Hand-over after the visit to the toy brick maker.

They want a tracked monster robot that a child builds from studded bricks and drives from a phone. It has a face and two chopping arms. It is to lead their next range, at 30,000 kits a year. They make bricks and pins in their own plant and sell loose parts, so each new part should also be useful in other builds. The complete kit should leave the factory at 25 euros or less.

What the child needs:
- It turns on the spot, drives at 0.1 m/s or more, and climbs onto a 2 mm play mat.
- The arms chop in turn, also while it stands still, and lift 5 g on a hand. Children will grab them in motion; nothing may break.
- It plays for 45 minutes on a charge, from the micro-USB leads in their other kits (5 V, 500 mA).
- It builds and comes apart by hand, without tools. It stays whole when picked up by the head and survives a hand leaning on it with 50 N.

Limits: 100 mm long, 90 mm wide, 120 mm high, in any pose of the arms; 150 g. Indoor use, age six and up, EN 71-1 and EN IEC 62115.

It must fit their system: 8 mm pitch, studs 4.88 mm across and 1.7 mm high, bricks 9.6 mm and plates 3.2 mm high, pin holes 4.9 mm, cross axles 4.75 mm across.

Their older 3.7 V light and sound modules must run from it too. These take power from a block of 4 x 4 studs, either at two stud-sized terminals 24 mm apart on its top, or at bare contacts round two of its lower corners.

# The design

**Three motions in a 90 mm width**

Turning on the spot needs a motor for each track. Arms that chop while the robot stands need a third. At 25 euros a kit I can't afford three different drives, so I design one motor module and use it three times: 4 x 2 studs, 19.2 mm high, with a bought micro gear motor (50:1, 155 rpm, 24 N mm stalled, 8 N mm rated) and a cross-axle socket in one end. The child can reuse it anywhere.

The module is 31.8 mm long. Two of them end to end on one axle would widen the robot from 80 to about 112 mm. So each lies across the chassis on its own: the rear one drives the right track, the front one the left. The other wheel of each track idles.

The third module stands upright at the top of a tower, output down, and its studs carry the face. Laid on the chassis it would compete with the battery for length. Below it a 1:1 bevel pair of 12 teeth turns a cross shaft 44.4 mm above the ground, with a cam at each end.

Left open, that pair would draw in a finger with up to 24/6 = 4 N at the teeth. An ABS sleeve covers it in front, behind and below, and leaves no gap over 4 mm. It slides on round the bush above the gears, and the tower's beams keep it there without a fastener. It lies loose on the back of the upper gear, which its 1.1 g hardly brakes; pressed hard, it rubs on the bush too. It fits any such pair between two beams.

**Arms that a child can grab**

Crank rods would drive the arms both ways, but a held arm would then stall the motor in either direction, and a finger under it would meet motor force. I hang each arm on a smooth pin 16 mm above the cam shaft and let a two-hole beam lift it from behind. It rises from 27 to 72 degrees from plumb and falls by its own weight. By hand it lifts clear of the cam. The cams stand half a turn apart, so the arms alternate. Turned one way, a cam lifts over about 135 degrees and lets go within 45, which gives the chop. The claws end 2 mm wide and rounded, as a tip of 0.5 mm would enter the 1 mm slot of the point test in EN 71-1.

The claw tip is 46 mm from the shoulder, so 5 g there asks 0.049 N x 46 mm = 2.3 N mm. The arm adds about 1 N mm. Turned the other way, the cam lifts on its steep side, where the arm moves 1.5 degrees per degree of cam: 3.3 x 1.5 = 5 N mm before friction, against 8 rated.

**Tracks, wheels and who carries the weight**

The wheels are 18 mm across on a 48 mm wheelbase. Band and lugs add 2.8 mm outside the rims, which puts the axles at 11.8 mm and the floor plate 2.8 mm above the ground, enough for the mat. At an assumed 4 N mm of bearing friction the motor runs at 155 x (1 - 4/24) = 129 rpm. One turn moves the band about 60 mm, so the speed is 0.13 m/s.

A toothed drive would need matching teeth on wheel and track. I let the band drive by friction, with guide teeth in a groove to keep it on. Its free loop is 2.4 mm shorter than the way round the wheels, and the play of the axles gives back 0.9. I estimate 0.7 N of tension and 1 N of drive before it slips, against 0.4 N for a turn on the spot. That needs testing. Slip at 1 N x 9 mm = 9 N mm also spares the motor from stalling when a track is held.

A leaning hand puts 50/4 = 12.5 N on each wheel, but at the battery box's edge up to 50 x 47/62 = 38 N on one. If the gearbox shaft carried that, the motor would suffer, so the axles run through the side rails. The track's centre is 8.1 mm outside the edge of the rail's hole: 38 x 8.1 = 308 N mm, and 308/6.9 mm³ = 45 MPa in the cross section, which acetal bears, as it yields at about 65. Each idler axle has a short journal behind its head that runs in the rear hole of the other track's motor module. Each module therefore rests on both rails, and its two stud pins take mainly torque.

**Grip by lines, not rings**

Everything must hold and still come apart in small hands. A full ring of interference would swing from loose to immovable within a few hundredths, so studs touch flat walls along lines (0.08 mm of grip, about 4 N a stud by estimate), wheels and bushes have slit hubs, and pins have narrow barbs with flat 30 degree ramps. This relies on gripping faces held to 0.02 mm by ground inserts in the moulds, which rules out printing.

At 30,000 kits injection moulding suits all 33 plastic shapes. Bricks, beams and wheels are ABS, which is stiff and keeps its colour. Pins, axles and gears are acetal, which runs dry against ABS. The motor housing is clear polycarbonate, so the child sees the gears, and the track is TPE of 55 Shore A. Moulding asks for draft on most faces that don't grip, walls of 1 to 1.5 mm in most places, and side cores for the bricks' pin holes.

**Power**

Three AAA cells weigh about 35 g and are longer than a 4 x 4 block. One 150 mAh lithium polymer cell weighs 4.5 g and gives the 3.7 V that the older modules need. It sits under the main board in a welded box, out of a child's reach, on top of the rear motor. Two nickel-plated posts and two corner contacts feed the older modules from a fourth driver, with fixed polarity. On a motor's output they would run only while that motor does, and get their current the wrong way round in reverse. Because these contacts are bare, all four drivers shut off on a short circuit, with a resettable fuse and the cell's own protection behind them. All three motors stalled draw 0.75 A, which is all that the fuse is rated to hold, so there is no margin, and an older module's draw comes on top. That draw has to be measured, and the controller must limit the motors' current to make room for it. The slide switch cuts motor power in its middle position and is the only hard stop.

Three two-core leads with 2.54 mm plugs run outside: two between the tower's legs, one from the top of the head down behind the tower. They have no clips, so a child may route them badly; one for the tower beams' free holes must be added.

**Building and mending**

The factory presses the coupling on each motor, solders the wires in the open and welds the housing. Crush ribs under the motor give way where the parts stack high, so the seam still closes. The battery box is closed the same way, and the switch's slider is pressed on from outside.

The child pins a cross brick to each drive module and plugs a lead into it, joins modules and rails, presses them on the floor plate, adds wheels and stretches the tracks on. The tower is built flat with motor, gears, their cover and cams, then pressed on the rails. Arms, face and battery follow, then the third lead and the free ends of the other two. Any brick part can be replaced by hand. A worn cell means a new battery module. From February 2027 EU Regulation 2023/1542 asks for a cell that the user can replace, so a screwed lid must take the weld's place.

**Check against the brief**

- Size: met, within 100 x 90 x 120 mm. 86 mm long with an arm straight forward, about 87 with its pins cocked; 80 mm wide over the idler axles; 102 mm to the horns and about 107 with an arm thrown up.
- Mass: met at an estimated 130 g of 150.
- Speed: 0.13 m/s worked out; to be tested.
- Turn on the spot: to be tested, as it rests on the track's grip.
- 2 mm mat: clearance met at 2.8 mm; the climb is to be tested.
- Arms in turn, also standing still: met. 5 g on a hand: to be tested, as 5 of the 8 N mm are used before friction at the cam; the stall torque of 24 stands behind that.
- Grabbed arms: lifting is free; holding one down against the cam is to be tested.
- 45 minutes: to be tested. The cell allows 150/0.75 = 200 mA, and three motors at 4 N mm, with 25 mA each running free, draw about 3 x (25 + 225 x 4/24) = 187 mA before the radio's share, so there is almost no reserve. If radio and older modules take over 12 mA, the box needs a larger cell and room for it.
- Charging: met; the charger takes 100 mA of the port's 500.
- Driven from a phone: not shown; the radio's circuit, its program and the app are still to be made.
- By hand, without tools: grip forces to be tested.
- Picked up by the head: 1.3 N of weight against about 8 N at the brow's two studs and 16 N at the tower's four; to be tested, as the weight also tips the brow on its studs.
- 50 N lean: the axles bear it at 45 MPa; the whole build is to be tested.
- Brick system: met in pitch (8 mm), studs (4.88 x 1.7), bricks (9.6), plates (3.2), holes (4.9) and axles (4.75). The new loose parts keep to this grid, so they serve other builds.
- Older modules: met in terminals (24 mm apart, and at two corners) and voltage (3.7 V), and their own driver feeds them whenever the slide switch is on, whatever the tracks do. The brief doesn't say which terminal is positive; that has to be measured on one of their modules and set in the controller. What they draw comes off the 45 minutes.
- EN 71-1 and EN IEC 62115: to be tested. The bevel gears and the claws worry me most, as both could hurt a child, so the cover's gaps and the blunt tips come first in those tests.
- 25 euros: not costed; prices for motors, cell, boards and moulds have to be gathered before release. The shared motor module, the repeated bricks and pins, and the lack of sensors serve it.

One clearance is thin: the claws pass the track's lugs by 3.9 mm as built, but by only 0.8 mm with all the arm's pins cocked.

design.py (build123d, millimetres) builds the pieces and their assembly, and ends with product, the parts list, where each made piece names the folder of its shop programs. Its other words: bodies: what moves as one, the first standing still; joins: how the copies of a body hold; joints: a tree, each at 0 in the pose drawn; holds_by: the pair that keeps a setting, or hand, or load; stops: copies that meet at the end of a range; couples: gears, screws, belts and cables; followers: pushed along until they touch; rolls: how it runs on the floor; cables: drawn only; order: each copy with the way it comes from, and how far; show: about six seconds of the product at work; along: threaded on before the wire is fixed; yearly: how many are made in a year; spec: the ratings, loads, sizes and flows of such a product; drives: what moves each axis; tools: tool points with their payload. Part 1 of 2:

FILE: design.py
"""Tracked brick monster: two rubber tracks, a tower with a fanged face and two cam-lifted arms."""

import math

from build123d import *


# ---- The brick system: these faces mate with common studded bricks, pins and cross axles.
# What grips does so on lines or narrow ribs, never on a whole ring, and is held to 0.02 by ground inserts in its mould.
PITCH = 8
GAP = 0.2  # every outline is this much under the grid
WIDE = PITCH - GAP
PLATE = 3.2
BRICK = 3 * PLATE
STUD_D, STUD_H, STUD_BORE, STUD_EDGE = 4.88, 1.7, 3.0, 0.15
CLEAR_STUD_BORE = 2.8  # polycarbonate needs a 1 mm wall
SOCKET = 4.8  # flat walls, tubes and pegs touch a stud along lines: about 4 N a stud
ROUND_SOCKET, ROUND_SOCKET_R = 4.84, 2.3  # a round socket grips by three narrow flats, and its lobes clear the stud: 10 to 15 N
SEAT = 2.1  # depth of the gripping faces, which have no draft
WALL = (WIDE - SOCKET) / 2
ROOF = PLATE - SEAT
TUBE_D = PITCH * math.sqrt(2) - SOCKET
TUBE_BORE, CLEAR_TUBE_BORE = 4.6, 4.4  # least wall of ABS and of polycarbonate
PEG_D = PITCH - SOCKET
HOLE_D, HOLE_Z = 4.9, 5.8  # pin hole, and its height in a brick
RECESS_D, RECESS = 6.2, 0.8  # counterbore at both ends of a pin hole
BARREL_D = 6.8  # wall round a pin hole inside a brick
TILE_GROOVE = 0.3
DRAFT = 0.6
BEAM_W, BEAM_RING, BEAM_SIDE, BEAM_POCKET = 7.2, 7, 1.2, 2.8
BEAM_RECESS_D = 6  # leaves a rim that fills
AXLE_D, AXLE_RIB, AXLE_LEAD = 4.75, 1.8, 0.5
AXLE_PLAY = 0.05  # a cross hole clears the axle's flanks, and grips it only by narrow pads on two of its tips
AXLE_GUIDE = 0.02  # play between the pads that guide the other two tips; the hub goes oval into it
AXLE_GRIP, SLIT_GRIP = 0.04, 0.08  # in a stiff hub (10 to 15 N to slide), and between the springy jaws of a slit one (4 to 7 N)
HUB_SLIT = 0.4  # share of a hub's length that is slit
AXLE_PAD, AXLE_LAND = 0.6, 2  # width and length of the pads; the rest of a cross hole is drafted
AXLE_HEAD_D, AXLE_HEAD = 5.9, 0.7
JOURNAL = 1.5  # behind an idler axle's head
BUSH_D, BUSH_WAIST, BUSH_FLANGE = 7.4, 6.7, 1.1
PIN_D, PIN_FLATS, PIN_BORE = 4.8, 4.6, 3.1  # smooth pin; the flats keep flash off its running face
PIN_RIB, PIN_RIB_D = 0.5, (4.92, 4.98)  # four ribs leave friction pins and stud pins no play: width, and size at the collar and on the prongs
PIN_COLLAR_D, PIN_COLLAR = 5.7, 0.75
PIN_BARB, PIN_BARB_W, PIN_BARB_AT, PIN_RAMP = 0.2, 2.6, 7.5, 30  # a narrow barb on each prong's back, with flat ramps: in and out with about 15 N
PIN_END, PIN_TIP_D = 7.95, 4.7
PIN_SLOT, PIN_SLOT_DEEP = 1.5, 5.5

# ---- Wheels and tracks
WHEEL_D, WHEEL_W, WHEEL_RIM, WHEEL_EDGE = 18, 14, 1.4, 0.2
GROOVE_D, GROOVE_W = 14, 3.4
HUB_D, HUB_L, WHEEL_WEB = 7.4, 7, 1.3
WHEELBASE = 6 * PITCH
BAND, TRACK_BOW = 1.1, 3  # the upper run bows up
# The free loop is 2.4 shorter than the way round its wheels, and the axles' play gives back 0.9 of that. In TPE of 55 Shore A (3 MPa) the rest
# is 0.7 N of tension: 1 N of drive before the rim slips, against 0.4 N for a turn on the spot, at 4 N mm of friction in the bearings.
TRACK_GRIP, TRACK_SHORT = 0.2, 0.8  # the free loop lies so far inside the rims, and its ends so much closer than the axles
LUGS, LUG_H, LUG_PHASE = 20, 1.7, 0.1
LUG_FOOT, LUG_TOP = (5.2, 13.2), (4.2, 8.8)  # along and across the track
GUIDE_H, GUIDE_FOOT, GUIDE_TOP = 1.5, (3.2, 2.8), (2.2, 2.2)

# ---- Tower foot, head and gears
FOOT_HOLES, FOOT_ROOT = (4.8, 12.8), 7.4
TOOTH_D, TOOTH_H, TOOTH_TIP, TOOTH_ROUND = 5.6, 7.3, 2, 0.8  # a blunt tip, too wide for the slot of a point gauge
TOOTH_CORE_D, TOOTH_CORE = 2.6, 3
FLANGE = 1.6  # of the jaw bracket
JAW_FACE = WIDE / 2 + FLANGE
HORN_R = 8
GEAR_TEETH, GEAR_MODULE, GEAR_PRESSURE, GEAR_BACKLASH = 12, 1, 20, 0.2  # straight bevel pair
GEAR_D, GEAR_BACK, GEAR_L, GEAR_DISC = 12.8, 8, 3.9, 1  # GEAR_BACK: from the back face to the apex
COVER_ROOM, COVER_SHELF = 6.75, (8.3, 9.5)  # gear cover: half the width of its room, and its shelf's faces above the cam shaft
COVER_PLAY, COVER_STEP = 0.15, 2  # round the bush; the step lets a lead pass

# ---- Motor module: x toward the output, z from the underside of its base
MODULE_L, MODULE_W, MODULE_H = 4 * PITCH - GAP, 2 * PITCH - GAP, 2 * BRICK
SHELL, SHELL_SIDE = 1.1, 1.7  # the long sides seat a whole stud, and keep the gearbox from turning
BASE_STEP = 0.4  # the base stands back under the shell
OUTPUT_Z = PLATE + HOLE_Z
MOTOR_W, MOTOR_H, MOTOR_GEARS, MOTOR_CAN = 12, 10, 9, 12  # short-can micro gear motor
MOTOR_SHAFT_D, MOTOR_FLAT, MOTOR_SHAFT_L, MOTOR_BOSS_D, MOTOR_BOSS = 3, 2.5, 3.4, 4, 0.5
MOTOR_TAG_Y, MOTOR_TAG = 4, 1
MOTOR_FACE = 7.6  # x of the gearbox's front
MOTOR_SCREWS, MOTOR_SCREW_D = 9, 1.6  # its two tapped holes stay empty
PLAY = 0.1  # round what the housings trap or locate
MOTOR_PLAY = 0.05  # between the motor and the crush ribs on its saddles
CRUSH_Y = 2.5  # two crush ribs on each saddle, under the can's flat, in the energy director's section
RIB = 1.1
COUPLING_D, COUPLING_NOSE_D, COUPLING_COLLAR, COUPLING_AT = 8, 7, 6.1, 8.3  # the end wall stops the collar when an axle is pulled out
COUPLING_SOCKET, COUPLING_PLAY, COUPLING_GRIP = 4, 0.1, 0.06
RIDGE_W, RIDGE_H, RIDGE_SLOPE = 0.5, 0.35, 60  # energy director of an ultrasonic weld, drawn as moulded: it melts down into the seam
MOTOR_RIDGE, CUBE_RIDGE = 0.75, 0.5  # from a module's outline to the middle of its energy director
TAB_X, TAB_W, TAB_H = 9.3, 3.2, 2.4  # tabs of the base locate the shell
TONGUE_W, LIP_H = 9.6, 1  # the base closes the end wall under the coupling
PCB = 0.8
MOTOR_PCB_X, MOTOR_PCB_W, MOTOR_PCB_TAIL = (-13.4, 6), 11.6, (-8, 7.6)  # tail: where it begins, its width
MOTOR_PCB_Z = MODULE_H - SHELL - PCB
MOTOR_PCB_WIRES = ((-5.3, 4.2), (-5.3, -4.2))  # pads on its underside; its top is bare
MOTOR_PCB_PEGS, MOTOR_PEG_D = ((2.4, 0), (-2.4, 0), (-8, 2.2), (-8, -2.2)), 1.9  # pass through the board and back the sockets
MOTOR_PCB_HOLE = MOTOR_PEG_D + PLAY

# ---- Leads: two-pin plugs and sockets of 2.54 mm pitch
CONTACT_PITCH, CONTACT_PIN = 2.54, 0.64
PLUG_W, PLUG_T, PLUG_L, PLUG_PIN = 5, 2.5, 6, 3.8
PLUG_ROOM = 0.3
SIDE_SOCKET_W, SIDE_SOCKET_H = 7, 3.3  # larger than the window, so that the wall holds it in
SIDE_SOCKET_L, TOP_SOCKET_L, SOCKET_TAIL, SOCKET_HOLE = 5.5, 8.5, 3, 1
PORT_Z = MOTOR_PCB_Z - PLUG_T / 2
PORT_SUNK = 1.35  # a motor socket's face lies this far inside the module's outline
WIRE_D, TWIST_PITCH, MOTOR_WIRE_D = 1.5, 5.6, 0.7

# ---- Battery module: posts toward -y, z from the underside of its base
CUBE, CUBE_R, CUBE_WALL = 4 * PITCH - GAP, 2.5, 1.2
STEP_Z, STEP_R = 12.8, 3  # steps round the posts
POST_AT = 1.5 * PITCH
POST_D, POST_STEM_D, POST_STEM, POST_NECK_D, POST_NECK, POST_CAP, POST_EDGE = 4.8, 2, 1.8, 4.2, 1, 1.6, 0.3
POST_HOLE = POST_STEM_D + 0.2
MOUTH_PITCH = 4  # of the three outputs
LAMP_AT, LAMP_D = (0, -3.2), 1.4
MAIN_PCB, MAIN_PCB_Z = 28.4, 9
MAIN_PCB_TOP = MAIN_PCB_Z + PCB
PILLARS, PILLAR_D = ((-7, -10.3), (7, -10.3)), 2.4  # carry the board's front
PILLAR_PEG_D, PILLAR_HOLE = 1.3, 1.4  # locates the board
LEDGE_X, LEDGE_Y, LEDGE_W = 10, 13.2, 3  # carry its rear
USB_Y, USB_SHELL, USB_FLARE = -1, (4.3, 7.5, 2.45), (0.7, 0.25)  # micro-USB B; its flared mouth overhangs the board
USB_Z = MAIN_PCB_TOP + USB_SHELL[2] / 2
USB_W, USB_H = 9.6, 4.2  # its opening
USB_CHANNEL = (0.4, 8.4)  # in the cover's wall: the mouth ends 0.9 behind the face, and a mated plug leaves 1.3
CHARGE_LAMP_Y = 6.5
SWITCH_BODY, SWITCH_LEVER, SWITCH_TRAVEL, SWITCH_Y = (9.7, 2.6, 1.4), (1.3, 1.5, 0.8), 1.5, 11.7
SWITCH_PEGS, SWITCH_PEG_HOLE = ((-2.5, SWITCH_Y), (2.5, SWITCH_Y)), 0.9
SWITCH_WINDOW, SWITCH_DISH = (6.6, 3.7), (11, 8, 0.7)  # a dish round the window takes the fingertip
SLIDER_W, SLIDER_H, SLIDER_UP = 3.2, 3.4, 0.4  # pressed on the lever from outside; the sound gets out beside it
SLIDER_PLAY, SLIDER_GRIP = 0.15, 0.05
SLIDER_RIB, SLIDER_RIB_PITCH = 0.4, 1.1
SLIDER_POCKET = SWITCH_LEVER[1] - SLIDER_PLAY
SLIDER_Y = SWITCH_Y + SWITCH_BODY[1] / 2 + SLIDER_PLAY
SWITCH_NOTCH, WIRE_NOTCH = (7, 1.2), (1.6, 2.4)  # in the board's edge, for the slider and for the cell's wires
SOUNDER, SOUNDER_H, SOUNDER_AT = 4, 2, (-8, 10.8)
CELL_W, CELL_L, CELL_T, TAPE = 20, 21.5, 5, 0.3
CELL_AT = (1.1, 2.35)  # wholly under the board's ground plane, 1.5 clear of the antenna's zone at -x
FENCE_L, FENCE_H, FENCE_Y = 4, 4.8, -8  # keeps the cell's pouch off the nearer corner contact
STRIP, STRIP_H, STRIP_REACH, STRIP_TURN, STRIP_BEND = 0.3, 2.4, 7.4, 3.5, 0.3  # corner contact
STRIP_TAIL_W, STRIP_TAIL_L, STRIP_HOLE = 0.8, 7, 1.1  # its solder tails
STRIP_TAIL_AT = STRIP_TURN - STRIP_TAIL_W / 2
CELL_SOCKET, CELL_PLUG, CELL_PLUG_SUNK = (4, 2.9, 4.25), (3, 1.9, 5), 3.3  # JST SH, keyed
CELL_KEY = (0.6, 0.3)  # rib on the plug's side
CELL_SOCKET_AT, CELL_PITCH, CELL_WIRE_D = (9, 11.3), 1, 0.6

# ---- The build
AXLE_Z = WHEEL_D / 2 + BAND + LUG_H
RAIL_Z = AXLE_Z - HOLE_Z
FLOOR_Z = RAIL_Z - PLATE
TOWER_X, RAIL_X, HAND_X = 1.5 * PITCH, 2.5 * PITCH, 3.5 * PITCH
WHEEL_X = 3 * PITCH + GAP  # inner face of a wheel
CROSS_Y = 1.5 * PITCH
TOWER_Z = RAIL_Z + BRICK + FOOT_HOLES[0] + 3 * PITCH  # its middle hole, which carries the cam shaft
SHOULDER_Z = TOWER_Z + 2 * PITCH
HEAD_Z = TOWER_Z + 4 * PITCH
FACE_Y = OUTPUT_Z - MODULE_H
CAM_ANGLE = 40  # the right cam, forward of upright; the left one is half a turn on
RIGHT, LEFT = -1, 1

UP = (Align.CENTER, Align.CENTER, Align.MIN)
DOWN = (Align.CENTER, Align.CENTER, Align.MAX)


def row(count):
    return [(k - (count - 1) / 2) * PITCH for k in range(count)]


def grid(along, across):
    return [(x, y) for x in row(along) for y in row(across)]


def stud(bore=0):
    with BuildPart() as knob:
        Cylinder(STUD_D / 2, STUD_H, align=UP)
        chamfer(knob.edges().sort_by(Axis.Z)[-1], STUD_EDGE)
        if bore:
            Cylinder(bore / 2, STUD_H, align=UP, mode=Mode.SUBTRACT)
    return knob.part


def round_socket():
    with BuildSketch() as section:
        RegularPolygon(ROUND_SOCKET / 2, 3, major_radius=False, rotation=90)
        fillet(section.vertices(), ROUND_SOCKET_R)
    return section.sketch


def pin_hole(recess_d=RECESS_D, ribbed=False, draft=0):
    """The room of a pin hole with its two counterbores, along z through a piece one stud thick."""
    with BuildPart() as room:
        with BuildSketch(Plane.XY.offset(WIDE / 2 - RECESS)):
            Circle(recess_d / 2)
        extrude(amount=2 * RECESS, taper=-DRAFT)
        with BuildSketch():
            if ribbed:
                add(round_socket())
            else:
                Circle(HOLE_D / 2)
        extrude(amount=WIDE / 2, taper=-draft)
        mirror(about=Plane.XY)
    return room.part


def cross(across, rib):
    with BuildSketch() as section:
        Rectangle(2 * across, rib)
        Rectangle(rib, 2 * across)
        Circle(across / 2, mode=Mode.INTERSECT)
    return section.sketch


def cross_hole(grip):
    """Section of a cross hole at its pads; those along y grip."""
    with BuildSketch() as section:
        add(cross(AXLE_D + AXLE_PLAY, AXLE_RIB + AXLE_PLAY))
        Rectangle(AXLE_D + AXLE_GUIDE, PITCH, mode=Mode.INTERSECT)
        with BuildSketch(mode=Mode.SUBTRACT):
            Rectangle(AXLE_PAD, PITCH)
            Circle((AXLE_D - grip) / 2, mode=Mode.SUBTRACT)
    return section.sketch


def cross_bore(length, grip):
    """The room of a cross hole: its pads from z = 0 up, then a drafted length."""
    wider = 2 * math.tan(math.radians(DRAFT)) * (length - AXLE_LAND)
    with BuildPart() as room:
        for z, play in ((AXLE_LAND, AXLE_PLAY), (length, AXLE_PLAY + wider)):
            with BuildSketch(Plane.XY.offset(z)):
                add(cross(AXLE_D + play, AXLE_RIB + play))
        loft(ruled=True)
        with BuildSketch():
            add(cross_hole(grip))
        extrude(amount=AXLE_LAND)
    return room.part


def slit_bore(length):
    """The room in a hub whose end on z = 0 is slit along x, which leaves two springy jaws."""
    with BuildPart() as room:
        add(cross_bore(length, SLIT_GRIP))
        with BuildSketch(Plane.YZ):
            Trapezoid(AXLE_RIB + 4 * AXLE_PLAY, HUB_SLIT * length, 90 - DRAFT, align=(Align.CENTER, Align.MIN))
        extrude(amount=PITCH / 2, both=True)
    return room.part


def weld_ridge(length, width, corner):
    """An energy director that stands on z = 0, along a rounded rectangle."""
    lean = RIDGE_H / math.tan(math.radians(RIDGE_SLOPE))
    with BuildPart() as ridge:
        for side, mode in ((1, Mode.ADD), (-1, Mode.SUBTRACT)):
            for z, half in ((0, RIDGE_W / 2), (RIDGE_H, RIDGE_W / 2 - lean)):
                with BuildSketch(Plane.XY.offset(z)):
                    RectangleRounded(length + 2 * side * half, width + 2 * side * half, corner + side * half)
            loft(ruled=True, mode=mode)
    return ridge.part


def underside(along, across, bore=TUBE_BORE, corner=0):
    """The room under a plate: walls and tubes, or walls and pegs, grip the studs."""
    with BuildPart() as room:
        with BuildSketch() as outline:
            Rectangle((along - 1) * PITCH + SOCKET, (across - 1) * PITCH + SOCKET)
            if corner:
                fillet(outline.vertices(), corner)
            if across > 1:
                with Locations(*grid(along - 1, across - 1)):
                    Circle(TUBE_D / 2, mode=Mode.SUBTRACT)
                    Circle(bore / 2)
            elif along > 1:
                with Locations(*grid(along - 1, 1)):
                    Circle(PEG_D / 2, mode=Mode.SUBTRACT)
        extrude(amount=SEAT)
    return room.part


# ---------------------------------------------------------------- bricks, plates and tiles
def plate(along, across):
    with BuildPart() as part:
        with BuildSketch():
            Rectangle(along * PITCH - GAP, across * PITCH - GAP)
        extrude(amount=PLATE, taper=DRAFT)
        add(underside(along, across), mode=Mode.SUBTRACT)
        with Locations(*[(x, y, PLATE) for x, y in grid(along, across)]):
            add(stud())
    return part.part


def holed_brick(studs, holes, ribbed=False):
    with BuildPart() as brick:
        with BuildSketch():
            Rectangle(studs * PITCH - GAP, WIDE)
        extrude(amount=BRICK, taper=DRAFT)
        add(underside(studs, 1), mode=Mode.SUBTRACT)
        if len(holes) < studs:
            with BuildPart(mode=Mode.SUBTRACT):  # cored out between the barrels of the holes
                with BuildSketch(Plane.XY.offset(SEAT)):
                    Rectangle((studs - 1) * PITCH + SOCKET, SOCKET)
                extrude(amount=BRICK - ROOF - SEAT, taper=DRAFT)
                with BuildSketch(Plane.XZ):
                    with Locations(*[(x, HOLE_Z) for x in holes]):
                        Circle(BARREL_D / 2)
                        Trapezoid(BARREL_D + 0.1, BRICK - HOLE_Z, 90 - math.degrees(math.atan(0.05 / (BRICK - HOLE_Z))), align=(Align.CENTER, Align.MAX), rotation=180)
                extrude(amount=WIDE, both=True, mode=Mode.SUBTRACT)
                with Locations(*holes_at(holes, SEAT)):
                    Cylinder(PEG_D / 2, PLATE - SEAT, align=UP, mode=Mode.SUBTRACT)
        with Locations(*holes_at(row(studs), BRICK)):
            add(stud(STUD_BORE))
        with Locations(*holes_at(holes, HOLE_Z)):
            add(pin_hole(ribbed=ribbed), rotation=(90, 0, 0), mode=Mode.SUBTRACT)
    return brick.part


def holes_at(places, z):
    return [(x, 0, z) for x in places]


def make_rail():
    return holed_brick(8, row(7))


def make_holed_brick():
    return holed_brick(4, row(3))


def make_brow_brick():
    return holed_brick(2, row(2), ribbed=True)  # its holes grip the horns' studs


def make_floor_plate():
    return plate(6, 4)


def make_chin_plate():
    return plate(2, 1)


def make_mouth_tile():
    with BuildPart() as tile:
        Box(2 * PITCH - GAP - 2 * TILE_GROOVE, WIDE - 2 * TILE_GROOVE, TILE_GROOVE, align=UP)
        with BuildSketch(Plane.XY.offset(TILE_GROOVE)):
            Rectangle(2 * PITCH - GAP, WIDE)
        extrude(amount=PLATE - TILE_GROOVE, taper=DRAFT)
        add(underside(2, 1), mode=Mode.SUBTRACT)
    return tile.part


def make_eye():
    with BuildPart() as eye:
        Cylinder(WIDE / 2 - TILE_GROOVE, TILE_GROOVE, align=UP)
        with BuildSketch(Plane.XY.offset(TILE_GROOVE)):
            Circle(WIDE / 2)
        extrude(amount=PLATE - TILE_GROOVE, taper=DRAFT)
        fillet(eye.edges().sort_by(Axis.Z)[-1], 0.2)
        with BuildSketch():
            add(round_socket())
        extrude(amount=SEAT, mode=Mode.SUBTRACT)
    return eye.part


def make_tooth_tile():
    with BuildPart() as tooth:
        with BuildSketch(Plane.XZ):
            with BuildLine():
                TangentArc((TOOTH_D / 2, 0), (TOOTH_TIP / 2, TOOTH_H), tangent=(-0.03, 1))
                Polyline((TOOTH_TIP / 2, TOOTH_H), (0, TOOTH_H), (0, 0), (TOOTH_D / 2, 0))
            make_face()
        revolve(axis=Axis.Z)
        fillet(tooth.edges().sort_by(Axis.Z)[-1], TOOTH_ROUND)
    with BuildPart() as tile:
        add(make_mouth_tile())
        with Locations(*holes_at(row(2), PLATE)):
            add(tooth.part)
        with Locations(*holes_at(row(2), SEAT)):
            Cone(TOOTH_CORE_D / 2 + 0.3, TOOTH_CORE_D / 2 - 0.3, ROOF + TOOTH_CORE, align=UP, mode=Mode.SUBTRACT)
    return tile.part


def make_jaw_bracket():
    with BuildPart() as bracket:
        with BuildSketch(Plane.XY):
            with Locations((0, FLANGE)):
                Rectangle(2 * PITCH - GAP, WIDE + 2 * FLANGE)
        extrude(amount=PITCH, taper=DRAFT)
        with BuildSketch(Plane.YZ):
            Polygon((-PITCH, PLATE), (WIDE / 2, PLATE), (WIDE / 2 + 0.1, BRICK), (-PITCH, BRICK), align=None)
        extrude(amount=PITCH, both=True, mode=Mode.SUBTRACT)
        with Locations((0, JAW_FACE, 0)):  # the studded face is square to the plate
            Box(2 * PITCH - GAP, PITCH, PITCH, align=(Align.CENTER, Align.MIN, Align.MIN), mode=Mode.SUBTRACT)
        add(underside(2, 1), mode=Mode.SUBTRACT)
        with Locations(*holes_at(row(2), PLATE)):
            add(stud())
        with Locations(*[(x, JAW_FACE, PITCH / 2) for x in row(2)]):
            add(stud(STUD_BORE), rotation=(-90, 0, 0))
    return bracket.part


def make_horn():
    """Curved-top brick: its foot stands at +x, its stud on the overhang at -x."""
    lean = math.tan(math.radians(DRAFT))
    out, top, under = PITCH - GAP / 2, 4 * PLATE, 2 * PLATE
    with BuildPart() as horn:
        with BuildSketch(Plane.XZ):
            with BuildLine():
                Line((out, 0), (out - lean * (top - HORN_R), top - HORN_R))
                RadiusArc((out - lean * (top - HORN_R), top - HORN_R), (GAP, top), -HORN_R)
                Polyline((GAP, top), (GAP / 2, BRICK), (-out + lean * PLATE, BRICK), (-out, under), (GAP / 2, under), (GAP / 2 + lean * under, 0), (out, 0))
            make_face()
        extrude(amount=WIDE / 2, both=True)
        with BuildSketch():
            Rectangle(3 * PITCH, WIDE)
        extrude(amount=top, taper=DRAFT, mode=Mode.INTERSECT)
        with Locations((PITCH / 2, 0)):
            add(underside(1, 1), mode=Mode.SUBTRACT)
        with BuildPart(mode=Mode.SUBTRACT):  # core under the curve
            with BuildSketch(Plane.XY.offset(SEAT)):
                with Locations((PITCH / 2, 0)):
                    Rectangle(SOCKET, SOCKET)
            extrude(amount=top, taper=DRAFT)
            with BuildSketch(Plane.XZ):
                with Locations((0, top - HORN_R)):
                    Circle(HORN_R - WALL)
                    Rectangle(2 * (HORN_R - WALL), top, align=(Align.CENTER, Align.MAX))
            extrude(amount=WIDE, both=True, mode=Mode.INTERSECT)
        with Locations((-PITCH / 2, 0, under)):
            add(underside(1, 1), mode=Mode.SUBTRACT)
        with Locations((-PITCH / 2, 0, BRICK)):
            add(stud())
    return horn.part


def beam_pocket():
    """The waisted pocket between two holes of a beam."""
    with BuildSketch() as pocket:
        Rectangle(PITCH / 2, BEAM_W - 2 * BEAM_SIDE)
        with Locations(*grid(2, 1)):
            Circle(BEAM_RING / 2, mode=Mode.SUBTRACT)
    return pocket.sketch


def make_tower_foot():
    low, high = FOOT_HOLES
    with BuildPart() as foot:
        with BuildSketch(Plane.XZ):
            Trapezoid(2 * PITCH - GAP, PLATE, 90 - DRAFT, align=(Align.CENTER, Align.MIN))
            Polygon((-FOOT_ROOT / 2, PLATE), (FOOT_ROOT / 2, PLATE), (BEAM_W / 2, high), (-BEAM_W / 2, high), align=None)
            with Locations((0, high)):
                Circle(BEAM_W / 2)
        extrude(amount=WIDE / 2, both=True)
        with Locations(*grid(2, 1)):
            Box(SOCKET, SOCKET, STUD_H + 0.1, align=UP, mode=Mode.SUBTRACT)
        with Locations((0, 0, low), (0, 0, high)):
            add(pin_hole(), rotation=(90, 0, 0), mode=Mode.SUBTRACT)
        for side in (1, -1):
            with BuildSketch(Plane.XZ.offset(side * WIDE / 2)):
                with Locations((0, (low + high) / 2)):
                    add(beam_pocket(), rotation=90)
            extrude(amount=-side * BEAM_POCKET, mode=Mode.SUBTRACT)
    return foot.part


# ---------------------------------------------------------------- beams, pins, axles and gears
def beam(holes, keyed=0):
    """Holes along z; the first `keyed` of them take a cross axle."""
    with BuildPart() as part:
        with BuildSketch():
            SlotCenterToCenter((holes - 1) * PITCH, BEAM_W)
        extrude(amount=WIDE / 2, taper=DRAFT, both=True)
        with Locations(*grid(holes, 1)[keyed:]):
            add(pin_hole(BEAM_RECESS_D, draft=DRAFT), mode=Mode.SUBTRACT)
        for x in row(holes)[:keyed]:
            for turn in (0, 180):
                with Locations(Location((x, 0, 0), (turn, 0, 0))):
                    add(cross_bore(WIDE / 2, AXLE_GRIP), mode=Mode.SUBTRACT)
            with BuildSketch():  # a slit runs on into the pocket, and lets the two cheeks spring
                with Locations((x + PITCH / 4, 0)):
                    SlotOverall(PITCH / 2 + GAP, AXLE_RIB - 0.4)
            extrude(amount=WIDE / 2, taper=-DRAFT, both=True, mode=Mode.SUBTRACT)
        for side in (1, -1):
            with BuildSketch(Plane.XY.offset(side * WIDE / 2)):
                with Locations(*grid(holes - 1, 1)):
                    add(beam_pocket())
            extrude(amount=-side * BEAM_POCKET, taper=DRAFT, mode=Mode.SUBTRACT)
    return part.part


def make_tower_beam():
    return beam(9)


def make_arm_beam():
    return beam(5)


def make_cam():
    return beam(2, keyed=1)


def pin_half(ribbed):
    """Collar, shank and two barbed prongs, along +x."""
    crest, shank, flat = HOLE_D / 2 + PIN_BARB, PIN_D / 2, PIN_FLATS / 2
    run = 1 / math.tan(math.radians(PIN_RAMP))
    foot = PIN_BARB_AT - run * (crest - shank)
    with BuildPart() as barbs:
        with BuildSketch():
            Polygon((foot, shank), (PIN_BARB_AT, crest), (PIN_END, PIN_TIP_D / 2), (PIN_END, flat - 0.4), (foot, flat - 0.4), align=None)
        revolve(axis=Axis.X)
        Box(2 * PITCH, PITCH, PIN_BARB_W, mode=Mode.INTERSECT)
    with BuildPart() as ribs:
        with BuildSketch():
            Polygon((PIN_COLLAR, flat - 0.4), (foot - 0.4, flat - 0.4), (foot - 0.4, flat), (foot - 0.8, PIN_RIB_D[1] / 2), (PIN_COLLAR, PIN_RIB_D[0] / 2), align=None)
        revolve(axis=Axis.X)
        with BuildSketch(Plane.YZ):
            add(cross(PITCH, PIN_RIB), rotation=45)
        extrude(amount=PITCH, mode=Mode.INTERSECT)
    with BuildPart() as half:
        with BuildSketch():
            Polygon((0, PIN_BORE / 2), (PIN_END, PIN_BORE / 2 + 0.07), (PIN_END, PIN_TIP_D / 2), (PIN_BARB_AT, shank),
                    (PIN_COLLAR, shank), (PIN_COLLAR, PIN_COLLAR_D / 2), (0, PIN_COLLAR_D / 2), align=None)
        revolve(axis=Axis.X)
        add(barbs.part)
        if ribbed:
            add(ribs.part)
        with BuildSketch():
            Polygon((PIN_COLLAR, flat), (foot - run * (shank - flat) - 0.05, flat), (PIN_BARB_AT - 0.05, crest), (PIN_COLLAR, crest), align=None)
            mirror(about=Plane.XZ)
            with Locations((PIN_END, 0)):
                SlotOverall(2 * PIN_SLOT_DEEP, PIN_SLOT)
        extrude(amount=PITCH, both=True, mode=Mode.SUBTRACT)
    return half.part


def pin(ribbed):
    with BuildPart() as part:
        add(pin_half(ribbed))
        mirror(about=Plane.YZ)
    return part.part


def make_smooth_pin():
    return pin(ribbed=False)


def make_friction_pin():
    return pin(ribbed=True)


def make_stud_pin():
    with BuildPart() as part:
        add(pin_half(ribbed=True))
        with Locations(Rotation(0, -90, 0)):
            add(stud(STUD_BORE))
    return part.part


def axle(length, headed=False):
    """Cross axle along +x from 0."""
    with BuildPart() as part:
        with BuildSketch():
            Polygon((0, 0), (length, 0), (length, AXLE_D / 2 - AXLE_LEAD), (length - AXLE_LEAD, AXLE_D / 2), (AXLE_LEAD, AXLE_D / 2), (0, AXLE_D / 2 - AXLE_LEAD), align=None)
        revolve(axis=Axis.X)
        with BuildSketch(Plane.YZ):
            add(cross(2 * AXLE_D, AXLE_RIB))
        extrude(amount=length, mode=Mode.INTERSECT)
        if headed:
            with BuildSketch(Plane.YZ):
                Circle(AXLE_HEAD_D / 2)
            extrude(amount=AXLE_HEAD)
    return part.part


def make_wheel_axle():
    return axle(3 * PITCH - GAP, headed=True)


def make_idler_axle():
    """The journal behind its head runs in the rear hole of a motor module, and carries that end of it."""
    with BuildPart() as part:
        add(make_wheel_axle())
        with BuildSketch(Plane.YZ):
            Circle(AXLE_D / 2)
        extrude(amount=-JOURNAL)
        chamfer(part.edges().sort_by(Axis.X)[0], STUD_EDGE)
    return part.part


def make_cam_shaft():
    return axle(6 * PITCH - GAP)


def make_motor_axle():
    return axle(2 * PITCH - GAP)


def bush(length):
    with BuildPart() as part:
        with BuildSketch(Plane.XZ):
            Polygon((0, 0), (BUSH_D / 2, 0), (BUSH_D / 2, BUSH_FLANGE), (BUSH_WAIST / 2, BUSH_FLANGE + 0.3), (BUSH_WAIST / 2, length - BUSH_FLANGE - 0.3),
                    (BUSH_D / 2, length - BUSH_FLANGE), (BUSH_D / 2, length), (0, length), align=None)
        revolve(axis=Axis.Z)
        with Locations((0, 0, length)):
            add(slit_bore(length), rotation=(180, 0, 0), mode=Mode.SUBTRACT)
    return part.part


def make_half_bush():
    return bush(PITCH / 2 - GAP / 2)


def make_bush():
    return bush(WIDE)


def bevel_tooth(distance):
    """Points of one flank of a spherical-involute tooth, in the plane `distance` from the apex, and the angle of the root cone."""
    pitch_cone = math.radians(45)
    base_cone = math.asin(math.sin(pitch_cone) * math.cos(math.radians(GEAR_PRESSURE)))
    pitch_r = GEAR_MODULE * GEAR_TEETH / 2
    slant = pitch_r / math.sin(pitch_cone)
    tip, root = pitch_cone + math.atan(GEAR_MODULE / slant), pitch_cone - math.atan(1.25 * GEAR_MODULE / slant)

    def involute(cone):
        cone = max(cone, base_cone)
        return math.acos(min(math.cos(cone) / math.cos(base_cone), 1)) / math.sin(base_cone) - math.acos(min(math.tan(base_cone) / math.tan(cone), 1))

    def point(cone):
        half = math.pi / (2 * GEAR_TEETH) - GEAR_BACKLASH / (4 * pitch_r) + involute(pitch_cone) - involute(cone)
        return distance * math.tan(cone) * math.cos(half), distance * math.tan(cone) * math.sin(half)

    return [point(root - 0.1), *(point(base_cone + (tip - base_cone) * k / 4) for k in range(5))], root


def make_bevel_gear():
    with BuildPart() as tooth:
        for z in (0, GEAR_L):
            flank, root = bevel_tooth(GEAR_BACK - z)
            other = [(x, -y) for x, y in flank]
            with BuildSketch(Plane.XY.offset(z)):
                with BuildLine():
                    Spline(*flank[1:])
                    Line(flank[-1], other[-1])
                    Spline(*other[1:])
                    Polyline(other[1], other[0], flank[0], flank[1])
                make_face()
        loft(ruled=True)
    with BuildPart() as gear:
        Cone(GEAR_BACK * math.tan(root), (GEAR_BACK - GEAR_L) * math.tan(root), GEAR_L, align=UP)
        Cylinder(GEAR_D, GEAR_DISC, align=UP)
        with PolarLocations(0, GEAR_TEETH):
            add(tooth.part)
        with BuildSketch():
            Circle(GEAR_D / 2)
        extrude(amount=GEAR_L, taper=1, mode=Mode.INTERSECT)
        with Locations((0, 0, GEAR_L)):
            add(cross_bore(GEAR_L, AXLE_GRIP), rotation=(180, 0, 0), mode=Mode.SUBTRACT)
    return gear.part


def cover_section(half, top):
    turn = half * math.tan(math.pi / 8)
    return [(half, top), (-half, top), (-half, -turn), (-turn, -half), (turn, -half), (half, -turn)]


def make_gear_cover():
    """A sleeve round the bevel pair, the cam shaft's axis on z. Its shelf lies between the upper gear and the motor module, and slides on round the bush."""
    low, high = COVER_SHELF
    with BuildPart() as cover:
        with BuildSketch():
            Polygon(*cover_section(PITCH - GAP / 2, 2 * PITCH - GAP / 2), align=None)
        extrude(amount=PITCH, taper=DRAFT, both=True)
        with BuildSketch():
            Polygon(*cover_section(COVER_ROOM, low), align=None)
            with Locations((0, high)):
                Rectangle(2 * COVER_ROOM, PITCH, align=(Align.CENTER, Align.MIN))
        extrude(amount=PITCH, taper=-DRAFT, both=True, mode=Mode.SUBTRACT)
        with BuildSketch(Plane.XZ):  # slot for the bush, open toward -z
            Circle(BUSH_D / 2 + COVER_PLAY)
            Rectangle(BUSH_D + 2 * COVER_PLAY, 2 * PITCH, align=(Align.CENTER, Align.MAX))
        extrude(amount=-2 * PITCH, mode=Mode.SUBTRACT)
        with Locations((0, 0, COVER_STEP - PITCH)):
            Box(2 * PITCH, PITCH, PITCH, align=(Align.CENTER, Align.MAX, Align.MAX), mode=Mode.SUBTRACT)
    return cover.part


# ---------------------------------------------------------------- wheels and tracks
def make_wheel():
    """Inner face on z = 0; the deep dish looks outward."""
    rim, groove, hub = WHEEL_D / 2, GROOVE_D / 2, HUB_D / 2
    low, high = (WHEEL_W - GROOVE_W) / 2, (WHEEL_W + GROOVE_W) / 2
    dish, well, web = rim - WHEEL_RIM, groove - WHEEL_WEB, HUB_L - WHEEL_WEB
    with BuildPart() as wheel:
        with BuildSketch(Plane.XZ):
            Polygon((0, 0), (hub - 0.1, 0), (hub, web), (well - 0.1, web), (well, low - WHEEL_WEB), (dish - 0.1, low - WHEEL_WEB), (dish, 0), (rim - WHEEL_EDGE, 0), (rim, WHEEL_EDGE),
                    (rim, low - 0.1), (groove, low), (groove, high), (rim, high + 0.1), (rim, WHEEL_W - WHEEL_EDGE), (rim - WHEEL_EDGE, WHEEL_W), (dish, WHEEL_W),
                    (dish - 0.1, high + WHEEL_WEB), (well, high + WHEEL_WEB), (well - 0.1, HUB_L), (0, HUB_L), align=None)
        revolve(axis=Axis.Z)
        add(slit_bore(HUB_L), mode=Mode.SUBTRACT)
    return wheel.part


def track_line(radius):
    """The free loop, with that radius at its ends, anticlockwise from the middle of the lower run."""
    half = (WHEELBASE - TRACK_SHORT) / 2
    bow = (half**2 + TRACK_BOW**2) / (2 * TRACK_BOW)
    x, y = half + radius * half / bow, radius * (bow - TRACK_BOW) / bow
    with BuildLine() as line:
        Line((0, -radius), (half, -radius))
        ThreePointArc((half, -radius), (half + radius, 0), (x, y))
        ThreePointArc((x, y), (0, radius + TRACK_BOW), (-x, y))
        ThreePointArc((-x, y), (-half - radius, 0), (-half, -radius))
        Line((-half, -radius), (0, -radius))
    return line.wire()


def track_block(foot, top, height, sunk):
    """A lug or guide tooth that stands on z = 0, its root sunk in the band."""
    with BuildPart() as block:
        with BuildSketch():
            Rectangle(*foot)
        with BuildSketch(Plane.XY.offset(height)):
            Rectangle(*top)
        loft()
        extrude(block.faces().sort_by(Axis.Z)[0], amount=sunk, taper=1)
    return block.part


def make_track():
    """Drawn and moulded at its free length in the shape it has on its wheels."""
    inside, outside = track_line(WHEEL_D / 2 - TRACK_GRIP), track_line(WHEEL_D / 2 + BAND)
    lug, guide = track_block(LUG_FOOT, LUG_TOP, LUG_H, 0.7), track_block(GUIDE_FOOT, GUIDE_TOP, GUIDE_H, 0.5)
    middle = track_line(WHEEL_D / 2 + BAND / 2)
    stations = [(middle @ ((k + LUG_PHASE) / LUGS), middle % ((k + LUG_PHASE) / LUGS)) for k in range(LUGS)]
    with BuildPart() as track:
        with BuildSketch():
            add(Face(outside, [inside]))
        extrude(amount=WHEEL_W / 2, both=True)
        for block, way in ((lug, 1), (guide, -1)):
            with Locations(*[Plane(at + along.cross(Vector(0, 0, way)) * BAND / 2, along, along.cross(Vector(0, 0, way))).location for at, along in stations]):
                add(block)
        with BuildSketch():  # the lugs' tops follow the loop
            add(Face(track_line(AXLE_Z)))
        extrude(amount=WHEEL_W, both=True, mode=Mode.INTERSECT)
    return track.part


# ---------------------------------------------------------------- motor module
INNER_L, INNER_W = MODULE_L - 2 * SHELL, MODULE_W - 2 * SHELL_SIDE
MOTOR_BACK = MOTOR_FACE - MOTOR_GEARS - MOTOR_CAN
MOTOR_TOP, MOTOR_BOTTOM = OUTPUT_Z + MOTOR_H / 2, OUTPUT_Z - MOTOR_H / 2
WINDOW = (PLUG_W + PLUG_ROOM, PLUG_T + PLUG_ROOM)


def shell_body():
    with BuildPart() as body:
        with BuildSketch(Plane.XY.offset(PLATE)):
            Rectangle(MODULE_L, MODULE_W)
        extrude(amount=MODULE_H - PLATE, taper=DRAFT)
    return body.part


def make_motor_shell():
    """It boxes in each socket, so that no plug loads a solder joint: wall in front, pegs behind, cheeks at the sides, the motor below."""
    ceiling, cheeks = MODULE_H - SHELL, SIDE_SOCKET_W + 4 * PLAY
    with BuildPart() as shell:
        add(shell_body())
        with BuildSketch(Plane.XY.offset(PLATE)):
            Rectangle(INNER_L, INNER_W)
            Rectangle(cheeks, MODULE_W - 2 * SHELL)  # the side sockets ride up these channels
        extrude(amount=ceiling - PLATE, taper=DRAFT, mode=Mode.SUBTRACT)
        with BuildPart():  # energy director, all round but for the base's tongue
            with Locations((0, 0, PLATE)):
                add(weld_ridge(MODULE_L - 2 * MOTOR_RIDGE, MODULE_W - 2 * MOTOR_RIDGE, MOTOR_RIDGE), rotation=(180, 0, 0))
            with Locations((MODULE_L / 2, 0, PLATE)):
                Box(PITCH, TONGUE_W + 1, PLATE, mode=Mode.SUBTRACT)
        with Locations(*[(x, y, MODULE_H) for x, y in grid(4, 2)]):
            add(stud(CLEAR_STUD_BORE))
        with BuildSketch(Plane.XZ):  # cross wall: holds the gearbox down and stops it in front
            Polygon((MOTOR_FACE - RIB - 0.1, ceiling), (MOTOR_FACE - RIB, MOTOR_TOP), (MOTOR_FACE + PLAY, MOTOR_TOP),
                    (MOTOR_FACE + PLAY, MOTOR_TOP - 0.7), (MOTOR_FACE + RIB - 0.1, MOTOR_TOP - 0.7), (MOTOR_FACE + RIB, ceiling), align=None)
        extrude(amount=INNER_W / 2, both=True)
        with BuildSketch(Plane.XZ):  # stud holes and plug windows of the long sides
            with Locations(*[(x, OUTPUT_Z) for x in row(3)]):
                add(round_socket())
            with Locations((0, PORT_Z)):
                Rectangle(*WINDOW)
        extrude(amount=PITCH, both=True, mode=Mode.SUBTRACT)
        with BuildSketch(Plane.YZ.offset(-MODULE_L / 2)):  # bearing of an idler axle, and the rear window
            with Locations((0, OUTPUT_Z)):
                Circle(HOLE_D / 2)
            with Locations((0, PORT_Z)):
                Rectangle(*WINDOW)
        extrude(amount=2 * SHELL, mode=Mode.SUBTRACT)
        with BuildSketch(Plane.YZ.offset(MODULE_L / 2)):  # upper half of the output bearing, open to below
            with Locations((0, OUTPUT_Z)):
                Circle((COUPLING_NOSE_D + COUPLING_PLAY) / 2)
            with Locations((0, PLATE)):
                Trapezoid(TONGUE_W + 0.2, HOLE_Z, 89, align=(Align.CENTER, Align.MIN))
        extrude(amount=-2 * SHELL, mode=Mode.SUBTRACT)
        with BuildSketch(Plane.XY.offset(ceiling)):
            with Locations(*MOTOR_PCB_PEGS):
                Circle(MOTOR_PEG_D / 2)
            with Locations(*[(PLAY - INNER_L / 2 + RIB / 2 - 0.1, side * (SIDE_SOCKET_W + RIB + PLAY) / 2) for side in (1, -1)]):
                Rectangle(RIB + 0.2, RIB)  # cheeks of the rear socket
        extrude(amount=MOTOR_TOP + 0.5 - ceiling, taper=DRAFT)
    return shell.part


def make_motor_base():
    """Only crush ribs reach the motor. Where board, sockets and motor stack up high, they give as the base is welded, and the seam still closes."""
    saddles, saddle_top = (MOTOR_FACE - RIB / 2, MOTOR_FACE - MOTOR_GEARS - 1, MOTOR_BACK + 1), MOTOR_BOTTOM - MOTOR_PLAY - RIDGE_H
    with BuildPart() as base:
        with BuildSketch(Plane.XY.offset(PLATE)):
            Rectangle(MODULE_L - 2 * BASE_STEP, MODULE_W - 2 * BASE_STEP)
        extrude(amount=-PLATE, taper=DRAFT)
        add(underside(4, 2, CLEAR_TUBE_BORE), mode=Mode.SUBTRACT)
        with Locations(*[(0, side * (INNER_W / 2 - RIB / 2 - PLAY), PLATE) for side in (1, -1)]):  # lips locate the shell
            Box(INNER_L - 2 * PLAY, RIB, MOTOR_BOTTOM - PLATE - MOTOR_PLAY, align=UP)
            with Locations((-TAB_X, 0), (TAB_X, 0)):
                Box(TAB_W, RIB, TAB_H, align=UP)
        with Locations((MOTOR_FACE + PLAY, 0, saddle_top)):  # the lips step down under the gearbox
            Box(MOTOR_GEARS + RIB, INNER_W, PLATE, align=(Align.MAX, Align.CENTER, Align.MIN), mode=Mode.SUBTRACT)
        with Locations(*holes_at(saddles, PLATE)):  # saddles
            Box(RIB, INNER_W - 1, saddle_top - PLATE, align=UP)
        for x in saddles:
            with BuildSketch(Plane.YZ.offset(x)):  # crush ribs
                with Locations((-CRUSH_Y, saddle_top), (CRUSH_Y, saddle_top)):
                    Trapezoid(RIDGE_W, RIDGE_H, RIDGE_SLOPE, align=(Align.CENTER, Align.MIN))
            extrude(amount=RIB / 2, both=True)
        with Locations(*holes_at((MOTOR_FACE + PLAY + RIB / 2, MOTOR_BACK - PLAY - RIB / 2), PLATE)):  # end stops
            Box(RIB, PITCH, MOTOR_BOTTOM + 0.7 - PLATE, align=UP)
        with BuildSketch(Plane.XY.offset(PLATE)):  # tongue with the lower half of the output bearing
            with Locations((MODULE_L / 2 - SHELL / 2 - 0.1, 0)):
                Rectangle(SHELL + 0.1, TONGUE_W)
        extrude(amount=HOLE_Z - 0.05, taper=DRAFT)
        with BuildSketch(Plane.YZ.offset(MODULE_L / 2)):
            with Locations((0, OUTPUT_Z)):
                Circle((COUPLING_NOSE_D + COUPLING_PLAY) / 2)
        extrude(amount=-2 * SHELL, mode=Mode.SUBTRACT)
    return base.part


def d_section(less=0):
    with BuildSketch() as section:
        Circle((MOTOR_SHAFT_D - less) / 2)
        with Locations((0, MOTOR_FLAT - MOTOR_SHAFT_D / 2 - less / 2)):
            Rectangle(MOTOR_SHAFT_D, MOTOR_SHAFT_D, align=(Align.CENTER, Align.MIN), mode=Mode.SUBTRACT)
    return section.sketch


COUPLING_L = MODULE_L / 2 - COUPLING_AT


def make_coupling():
    with BuildPart() as coupling:
        with BuildSketch(Plane.XZ):
            Polygon((0, 0), (COUPLING_D / 2, 0), (COUPLING_D / 2 - 0.07, COUPLING_COLLAR), (COUPLING_NOSE_D / 2, COUPLING_COLLAR),
                    (COUPLING_NOSE_D / 2, COUPLING_L - 0.3), (COUPLING_NOSE_D / 2 - 0.3, COUPLING_L), (0, COUPLING_L), align=None)
        revolve(axis=Axis.Z)
        with BuildSketch():
            add(d_section(COUPLING_GRIP))
        extrude(amount=MOTOR_FACE + MOTOR_SHAFT_L - COUPLING_AT, mode=Mode.SUBTRACT)
        with BuildSketch(Plane.XY.offset(COUPLING_L)):
            add(cross_hole(AXLE_GRIP))  # pads all along, so that an axle can't cock
        extrude(amount=-COUPLING_SOCKET, mode=Mode.SUBTRACT)
    return coupling.part


def make_gear_motor():
    """The gearbox's front on z = 0, the can toward -z."""
    end = -MOTOR_GEARS - MOTOR_CAN
    with BuildPart() as motor:
        Box(MOTOR_W, MOTOR_H, 1.2, align=DOWN)  # front plate
        with GridLocations(MOTOR_SCREWS, 0, 2, 1):
            Hole(MOTOR_SCREW_D / 2)
        with Locations((0, 0, -3.1), (0, 0, 1 - MOTOR_GEARS)):  # middle and rear plate
            Box(MOTOR_W, MOTOR_H, 1, align=DOWN)
        with Locations((MOTOR_W / 2 - 1.1, 1.1 - MOTOR_H / 2, -0.5), (1.1 - MOTOR_W / 2, MOTOR_H / 2 - 1.1, -0.5)):
            Cylinder(1, MOTOR_GEARS - 1, align=DOWN)  # posts between the plates
        with Locations((-2.4, -1.8, 0.8 - MOTOR_GEARS), (2.8, 2, 0.8 - MOTOR_GEARS)):
            Cylinder(2.7, 3.2, align=UP)  # middle gears
        Cylinder(MOTOR_BOSS_D / 2, MOTOR_BOSS, align=UP)
        Cylinder(MOTOR_SHAFT_D / 2 + 0.03, 4, mode=Mode.SUBTRACT)
        with BuildSketch(Plane.XY.offset(-MOTOR_GEARS)):
            Circle(MOTOR_W / 2)
            Rectangle(MOTOR_W + 1, MOTOR_H, mode=Mode.INTERSECT)
        extrude(amount=-MOTOR_CAN)
        with Locations((0, 0, end)):
            Cylinder(2, 0.8, align=DOWN)  # rear bearing
        with Locations((-MOTOR_TAG_Y, 0, end), (MOTOR_TAG_Y, 0, end)):
            Box(0.4, 1.8, MOTOR_TAG, align=DOWN)  # solder tags
    return motor.part


def make_motor_shaft():
    with BuildPart() as shaft:
        with Locations((0, 0, MOTOR_BOSS + 0.1)):
            Cylinder(MOTOR_SHAFT_D / 2, 3.5, align=DOWN)
        with BuildSketch():
            add(d_section())
        extrude(amount=MOTOR_SHAFT_L)
        with BuildSketch(Plane.XY.offset(-2.9)):
            Circle(3.3)
            with PolarLocations(3.5, 22):
                Rectangle(0.9, 0.5)  # teeth of the last gear
        extrude(amount=1.5)
    return shaft.part


def motor_board_outline():
    (rear, front), (neck, tail) = MOTOR_PCB_X, MOTOR_PCB_TAIL
    half = [(front, MOTOR_PCB_W / 2), (neck, MOTOR_PCB_W / 2), (neck - (MOTOR_PCB_W - tail) / 2, tail / 2), (rear, tail / 2)]
    return half + [(x, -y) for x, y in reversed(half)]


def make_motor_board():
    with BuildPart() as board:
        with BuildSketch():
            Polygon(*motor_board_outline(), align=None)
            with Locations(*MOTOR_PCB_PEGS):
                Circle(MOTOR_PCB_HOLE / 2, mode=Mode.SUBTRACT)
        extrude(amount=PCB)
    return board.part


# ---------------------------------------------------------------- plugs and sockets
CONTACTS = [(-CONTACT_PITCH / 2, 0), (CONTACT_PITCH / 2, 0)]


def socket_contacts():
    """The room between the contacts' springs, below z = 0."""
    with BuildPart() as room:
        with Locations(*CONTACTS):
            Box(CONTACT_PIN - 0.02, CONTACT_PIN - 0.02, PLUG_PIN + 0.4, align=DOWN)
    return room.part


def make_motor_socket():
    """Its face on z = 0; its tails and two hold-down tabs lie flat in its +y side."""
    with BuildPart() as body:
        with Locations((0, PLUG_T / 2)):
            Box(SIDE_SOCKET_W, SIDE_SOCKET_H, SIDE_SOCKET_L, align=(Align.CENTER, Align.MAX, Align.MAX))
        add(socket_contacts(), mode=Mode.SUBTRACT)
    return body.part


def make_output_socket():
    with BuildPart() as body:
        Box(PLUG_W, PLUG_T, TOP_SOCKET_L, align=DOWN)
        add(socket_contacts(), mode=Mode.SUBTRACT)
        with Locations(*[(x, 0, -TOP_SOCKET_L) for x, _ in CONTACTS]):
            Box(0.6, 0.3, SOCKET_TAIL, align=DOWN)
    return body.part


def make_plug():
    with BuildPart() as plug:
        Box(PLUG_W, PLUG_T, PLUG_L, align=UP)
        with Locations(*CONTACTS):
            Box(CONTACT_PIN, CONTACT_PIN, PLUG_PIN, align=DOWN)
        with Locations(*[(x, 0, PLUG_L) for x, _ in CONTACTS]):
            Box(1.8, 1.8, 1, align=DOWN, mode=Mode.SUBTRACT)  # the wires are crimped in here
    return plug.part


# ---------------------------------------------------------------- battery module
CUBE_IN = CUBE - 2 * CUBE_WALL
POSTS = [(-POST_AT, -POST_AT), (POST_AT, -POST_AT)]
MOUTHS = [(k * MOUTH_PITCH, -POST_AT + 0.6) for k in (-1, 0, 1)]
SWITCH_Z = MAIN_PCB_TOP + SWITCH_BODY[2] / 2
CELL_PLUG_Z = MAIN_PCB_TOP + CELL_SOCKET[2] - CELL_PLUG_SUNK
STRIP_TAILS = [(side * x, y) for side in (1, -1) for x, y in (
    (CUBE / 2 - STRIP_REACH + STRIP / 2, STRIP_TAIL_AT - CUBE / 2), (CUBE / 2 - STRIP_TAIL_AT, STRIP_REACH - STRIP / 2 - CUBE / 2))]


def cube_body(inset, top):
    """The cover's outer body, or with an inset the room inside it."""
    with BuildPart() as body:
        with BuildSketch(Plane.XY.offset(PLATE)):
            RectangleRounded(CUBE - 2 * inset, CUBE - 2 * inset, CUBE_R - inset)
        extrude(amount=top - PLATE, taper=DRAFT)
        with BuildSketch(Plane.XY.offset(STEP_Z - inset)):  # the two steps round the posts
            with Locations(*[(math.copysign(2 * PITCH, x), -2 * PITCH) for x, _ in POSTS]):
                RectangleRounded(2 * (PITCH + inset), 2 * (PITCH + inset), STEP_R + inset)
        extrude(amount=PITCH, taper=-DRAFT, mode=Mode.SUBTRACT)
    return body.part


def port_openings():
    with BuildSketch() as openings:
        with Locations((USB_Y, USB_Z)):
            RectangleRounded(USB_W, USB_H, 1.6)
        with Locations((CHARGE_LAMP_Y, USB_Z)):
            Circle(LAMP_D / 2)
    return openings.sketch


def switch_opening(wide, high):
    with BuildSketch() as opening:
        with Locations((0, SWITCH_Z + SLIDER_UP)):
            RectangleRounded(wide, high, 0.4)
    return opening.sketch


def contact_notches():
    with BuildPart() as room:
        with Locations(*[(math.copysign(CUBE / 2, x), -CUBE / 2, PLATE) for x, _ in POSTS]):
            Box(2 * STRIP_REACH + 0.2, 2 * STRIP_REACH + 0.2, STRIP_H + 0.1, align=UP)
    return room.part

def make_battery_cover():
    with BuildPart() as cover:
        add(cube_body(0, MODULE_H))
        add(cube_body(CUBE_WALL, MODULE_H - CUBE_WALL), mode=Mode.SUBTRACT)
        with Locations(*[(x, y, MODULE_H) for x, y in grid(4, 4) if y > -POST_AT]):
            add(stud())
        for x in (LEDGE_X, -LEDGE_X):  # ribs hold the board down on its ledges
            with BuildSketch(Plane.XY.offset(MODULE_H - CUBE_WALL)):
                with Locations((x, CUBE_IN / 2 - 0.4)):
                    Rectangle(RIB + 0.1, 2)
            extrude(amount=MAIN_PCB_TOP + PLAY - MODULE_H + CUBE_WALL, taper=DRAFT)
        with BuildSketch(Plane.XY.offset(MAIN_PCB_TOP)):
            with Locations(*POSTS):
                Circle(POST_D / 2 + 0.1)
            with Locations(*MOUTHS):
                Rectangle(*reversed(WINDOW))
            with Locations(LAMP_AT):
                Circle(LAMP_D / 2)
        extrude(amount=MODULE_H, mode=Mode.SUBTRACT)
        with BuildSketch(Plane.YZ.offset(CUBE / 2)):
            add(port_openings())
        extrude(amount=-2 * CUBE_WALL, mode=Mode.SUBTRACT)
        with BuildSketch(Plane.XY.offset(PLATE)):  # the port's mouth rides up this channel
            with Locations((CUBE_IN / 2, USB_Y)):
                Rectangle(2 * USB_CHANNEL[0], USB_CHANNEL[1] + 2 * PLAY)
        extrude(amount=USB_Z + USB_SHELL[2] / 2 + USB_FLARE[1] + PLAY - PLATE, taper=DRAFT, mode=Mode.SUBTRACT)
        for sunk, size in ((0, SWITCH_DISH[:2]), (SWITCH_DISH[2], SWITCH_WINDOW)):
            with BuildSketch(Plane.XZ.offset(sunk - CUBE / 2)):
                add(switch_opening(*size))
        loft(mode=Mode.SUBTRACT)
        with BuildSketch(Plane.XZ.offset(-CUBE / 2)):
            add(switch_opening(*SWITCH_WINDOW))
        extrude(amount=2 * CUBE_WALL, mode=Mode.SUBTRACT)
        add(contact_notches(), mode=Mode.SUBTRACT)
    return cover.part


def make_battery_base():
    with BuildPart() as base:
        with BuildSketch():
            RectangleRounded(CUBE, CUBE, CUBE_R)
        extrude(amount=PLATE, taper=DRAFT)
        add(underside(4, 4, CLEAR_TUBE_BORE, corner=1), mode=Mode.SUBTRACT)
        with BuildPart():  # energy director, wherever the cover's rim stands
            with Locations((0, 0, PLATE)):
                add(weld_ridge(CUBE - 2 * CUBE_RIDGE, CUBE - 2 * CUBE_RIDGE, CUBE_R - CUBE_RIDGE))
            add(contact_notches(), mode=Mode.SUBTRACT)
        with PolarLocations(CUBE_IN / 2 - RIB / 2 - PLAY, 4):  # lips locate the cover
            with Locations((0, 0, PLATE)):
                Box(RIB, 2 * PITCH, LIP_H, align=UP)
        with BuildSketch(Plane.XY.offset(PLATE)):
            with Locations(*PILLARS):
                Circle(PILLAR_D / 2)
            with Locations(*[(x, LEDGE_Y + 0.7) for x in (LEDGE_X, -LEDGE_X)]):
                Rectangle(LEDGE_W, 1.3)
        extrude(amount=MAIN_PCB_Z - PLATE, taper=DRAFT)
        with BuildSketch(Plane.XY.offset(PLATE)):
            with Locations((CELL_AT[0] + CELL_W / 2 + PLAY + RIB / 2, FENCE_Y)):
                Rectangle(RIB, FENCE_L)
        extrude(amount=FENCE_H, taper=DRAFT)
        with Locations(*[(x, y, MAIN_PCB_Z) for x, y in PILLARS]):
            Cylinder(PILLAR_PEG_D / 2, PCB + 0.4, align=UP)
        chamfer(base.edges().group_by(Axis.Z)[-1], 0.3)
    return base.part


def main_board_holes():
    """Every through hole of the wiring that the housing places: (x, y, diameter)."""
    return ([(x, y, POST_HOLE) for x, y in POSTS] + [(x, y + dy, SOCKET_HOLE) for x, y in MOUTHS for dy, _ in CONTACTS]
            + [(x, y, STRIP_HOLE) for x, y in STRIP_TAILS] + [(x, y, PILLAR_HOLE) for x, y in PILLARS]
            + [(x, y, SWITCH_PEG_HOLE) for x, y in SWITCH_PEGS])


def make_main_board():
    with BuildPart() as board:
        with BuildSketch():
            RectangleRounded(MAIN_PCB, MAIN_PCB, 1)
            with Locations((0, MAIN_PCB / 2)):
                RectangleRounded(SWITCH_NOTCH[0], 2 * SWITCH_NOTCH[1], 0.5, mode=Mode.SUBTRACT)
            with Locations((MAIN_PCB / 2, CELL_SOCKET_AT[1])):
                RectangleRounded(2 * WIRE_NOTCH[0], WIRE_NOTCH[1], 0.5, mode=Mode.SUBTRACT)
            for x, y, d in main_board_holes():
                with Locations((x, y)):
                    Circle(d / 2, mode=Mode.SUBTRACT)
        extrude(amount=PCB)
    return board.part


POST_L = MODULE_H + STUD_H - MAIN_PCB_TOP


def make_post():
    """Its shoulder, on z = 0, stands on the board."""
    r, stem, neck = POST_D / 2, POST_STEM_D / 2, POST_L - POST_CAP
    with BuildPart() as post:
        with BuildSketch(Plane.XZ):
            Polygon((0, -POST_STEM), (stem, -POST_STEM), (stem, 0), (r, 0), (r, neck - POST_NECK), (POST_NECK_D / 2, neck - POST_NECK), (POST_NECK_D / 2, neck), (r, neck),
                    (r, POST_L - POST_EDGE), (r - POST_EDGE, POST_L), (0, POST_L), align=None)
        revolve(axis=Axis.Z)
    return post.part


def make_corner_contact():
    """A band round the module's corner, which lies on the origin; both ends turn in and rise to the board."""
    with BuildPart() as contact:
        with BuildSketch() as band:
            for inset, mode in ((0, Mode.ADD), (STRIP, Mode.SUBTRACT)):
                with BuildSketch(mode=mode) as loop:
                    with Locations((STRIP_REACH / 2, STRIP_REACH / 2)):
                        Rectangle(STRIP_REACH - 2 * inset, STRIP_REACH - 2 * inset)
                    corners = loop.vertices().sort_by(lambda v: v.X + v.Y)
                    fillet(corners[1:3], STRIP_BEND + STRIP - inset)
                    fillet(loop.vertices().sort_by(lambda v: v.X + v.Y)[0], CUBE_R - inset)
            with Locations((STRIP_TURN, STRIP_TURN)):
                Rectangle(STRIP_REACH, STRIP_REACH, align=Align.MIN, mode=Mode.SUBTRACT)
        extrude(amount=STRIP_H)
        with BuildSketch():
            with Locations((STRIP_REACH - STRIP / 2, STRIP_TAIL_AT)):
                Rectangle(STRIP, STRIP_TAIL_W)
            with Locations((STRIP_TAIL_AT, STRIP_REACH - STRIP / 2)):
                Rectangle(STRIP_TAIL_W, STRIP)
        extrude(amount=STRIP_TAIL_L)
    return contact.part


def make_cell():
    with BuildPart() as cell:
        Box(CELL_W, CELL_L, CELL_T, align=UP)
        fillet(cell.edges().filter_by(Axis.Y), 0.3 * CELL_T)
    return cell.part


def make_cell_tape():
    with BuildPart() as tape:
        Box(CELL_W / 2, CELL_W, TAPE, align=UP)
    return tape.part


def make_cell_plug():
    with BuildPart() as plug:
        Box(*CELL_PLUG, align=UP)
        with Locations((0, CELL_PLUG[1] / 2)):
            Box(*CELL_KEY, CELL_PLUG[2], align=(Align.CENTER, Align.MIN, Align.MIN))
    return plug.part


def make_cell_socket():
    with BuildPart() as body:
        Box(*CELL_SOCKET, align=UP)
        with Locations((0, 0, CELL_SOCKET[2] - CELL_PLUG_SUNK)):
            add(make_cell_plug(), mode=Mode.SUBTRACT)
    return body.part


def usb_section(more):
    """The outline of a micro-USB B shell, grown by that much; its underside lies on y = 0."""
    _, wide, high = USB_SHELL
    with BuildSketch() as section:
        with Locations((0, high / 2)):
            Rectangle(wide + 2 * more, high + 2 * more)
        chamfer(section.vertices().group_by(Axis.Y)[0], 0.9 + more / 2)
    return section.sketch
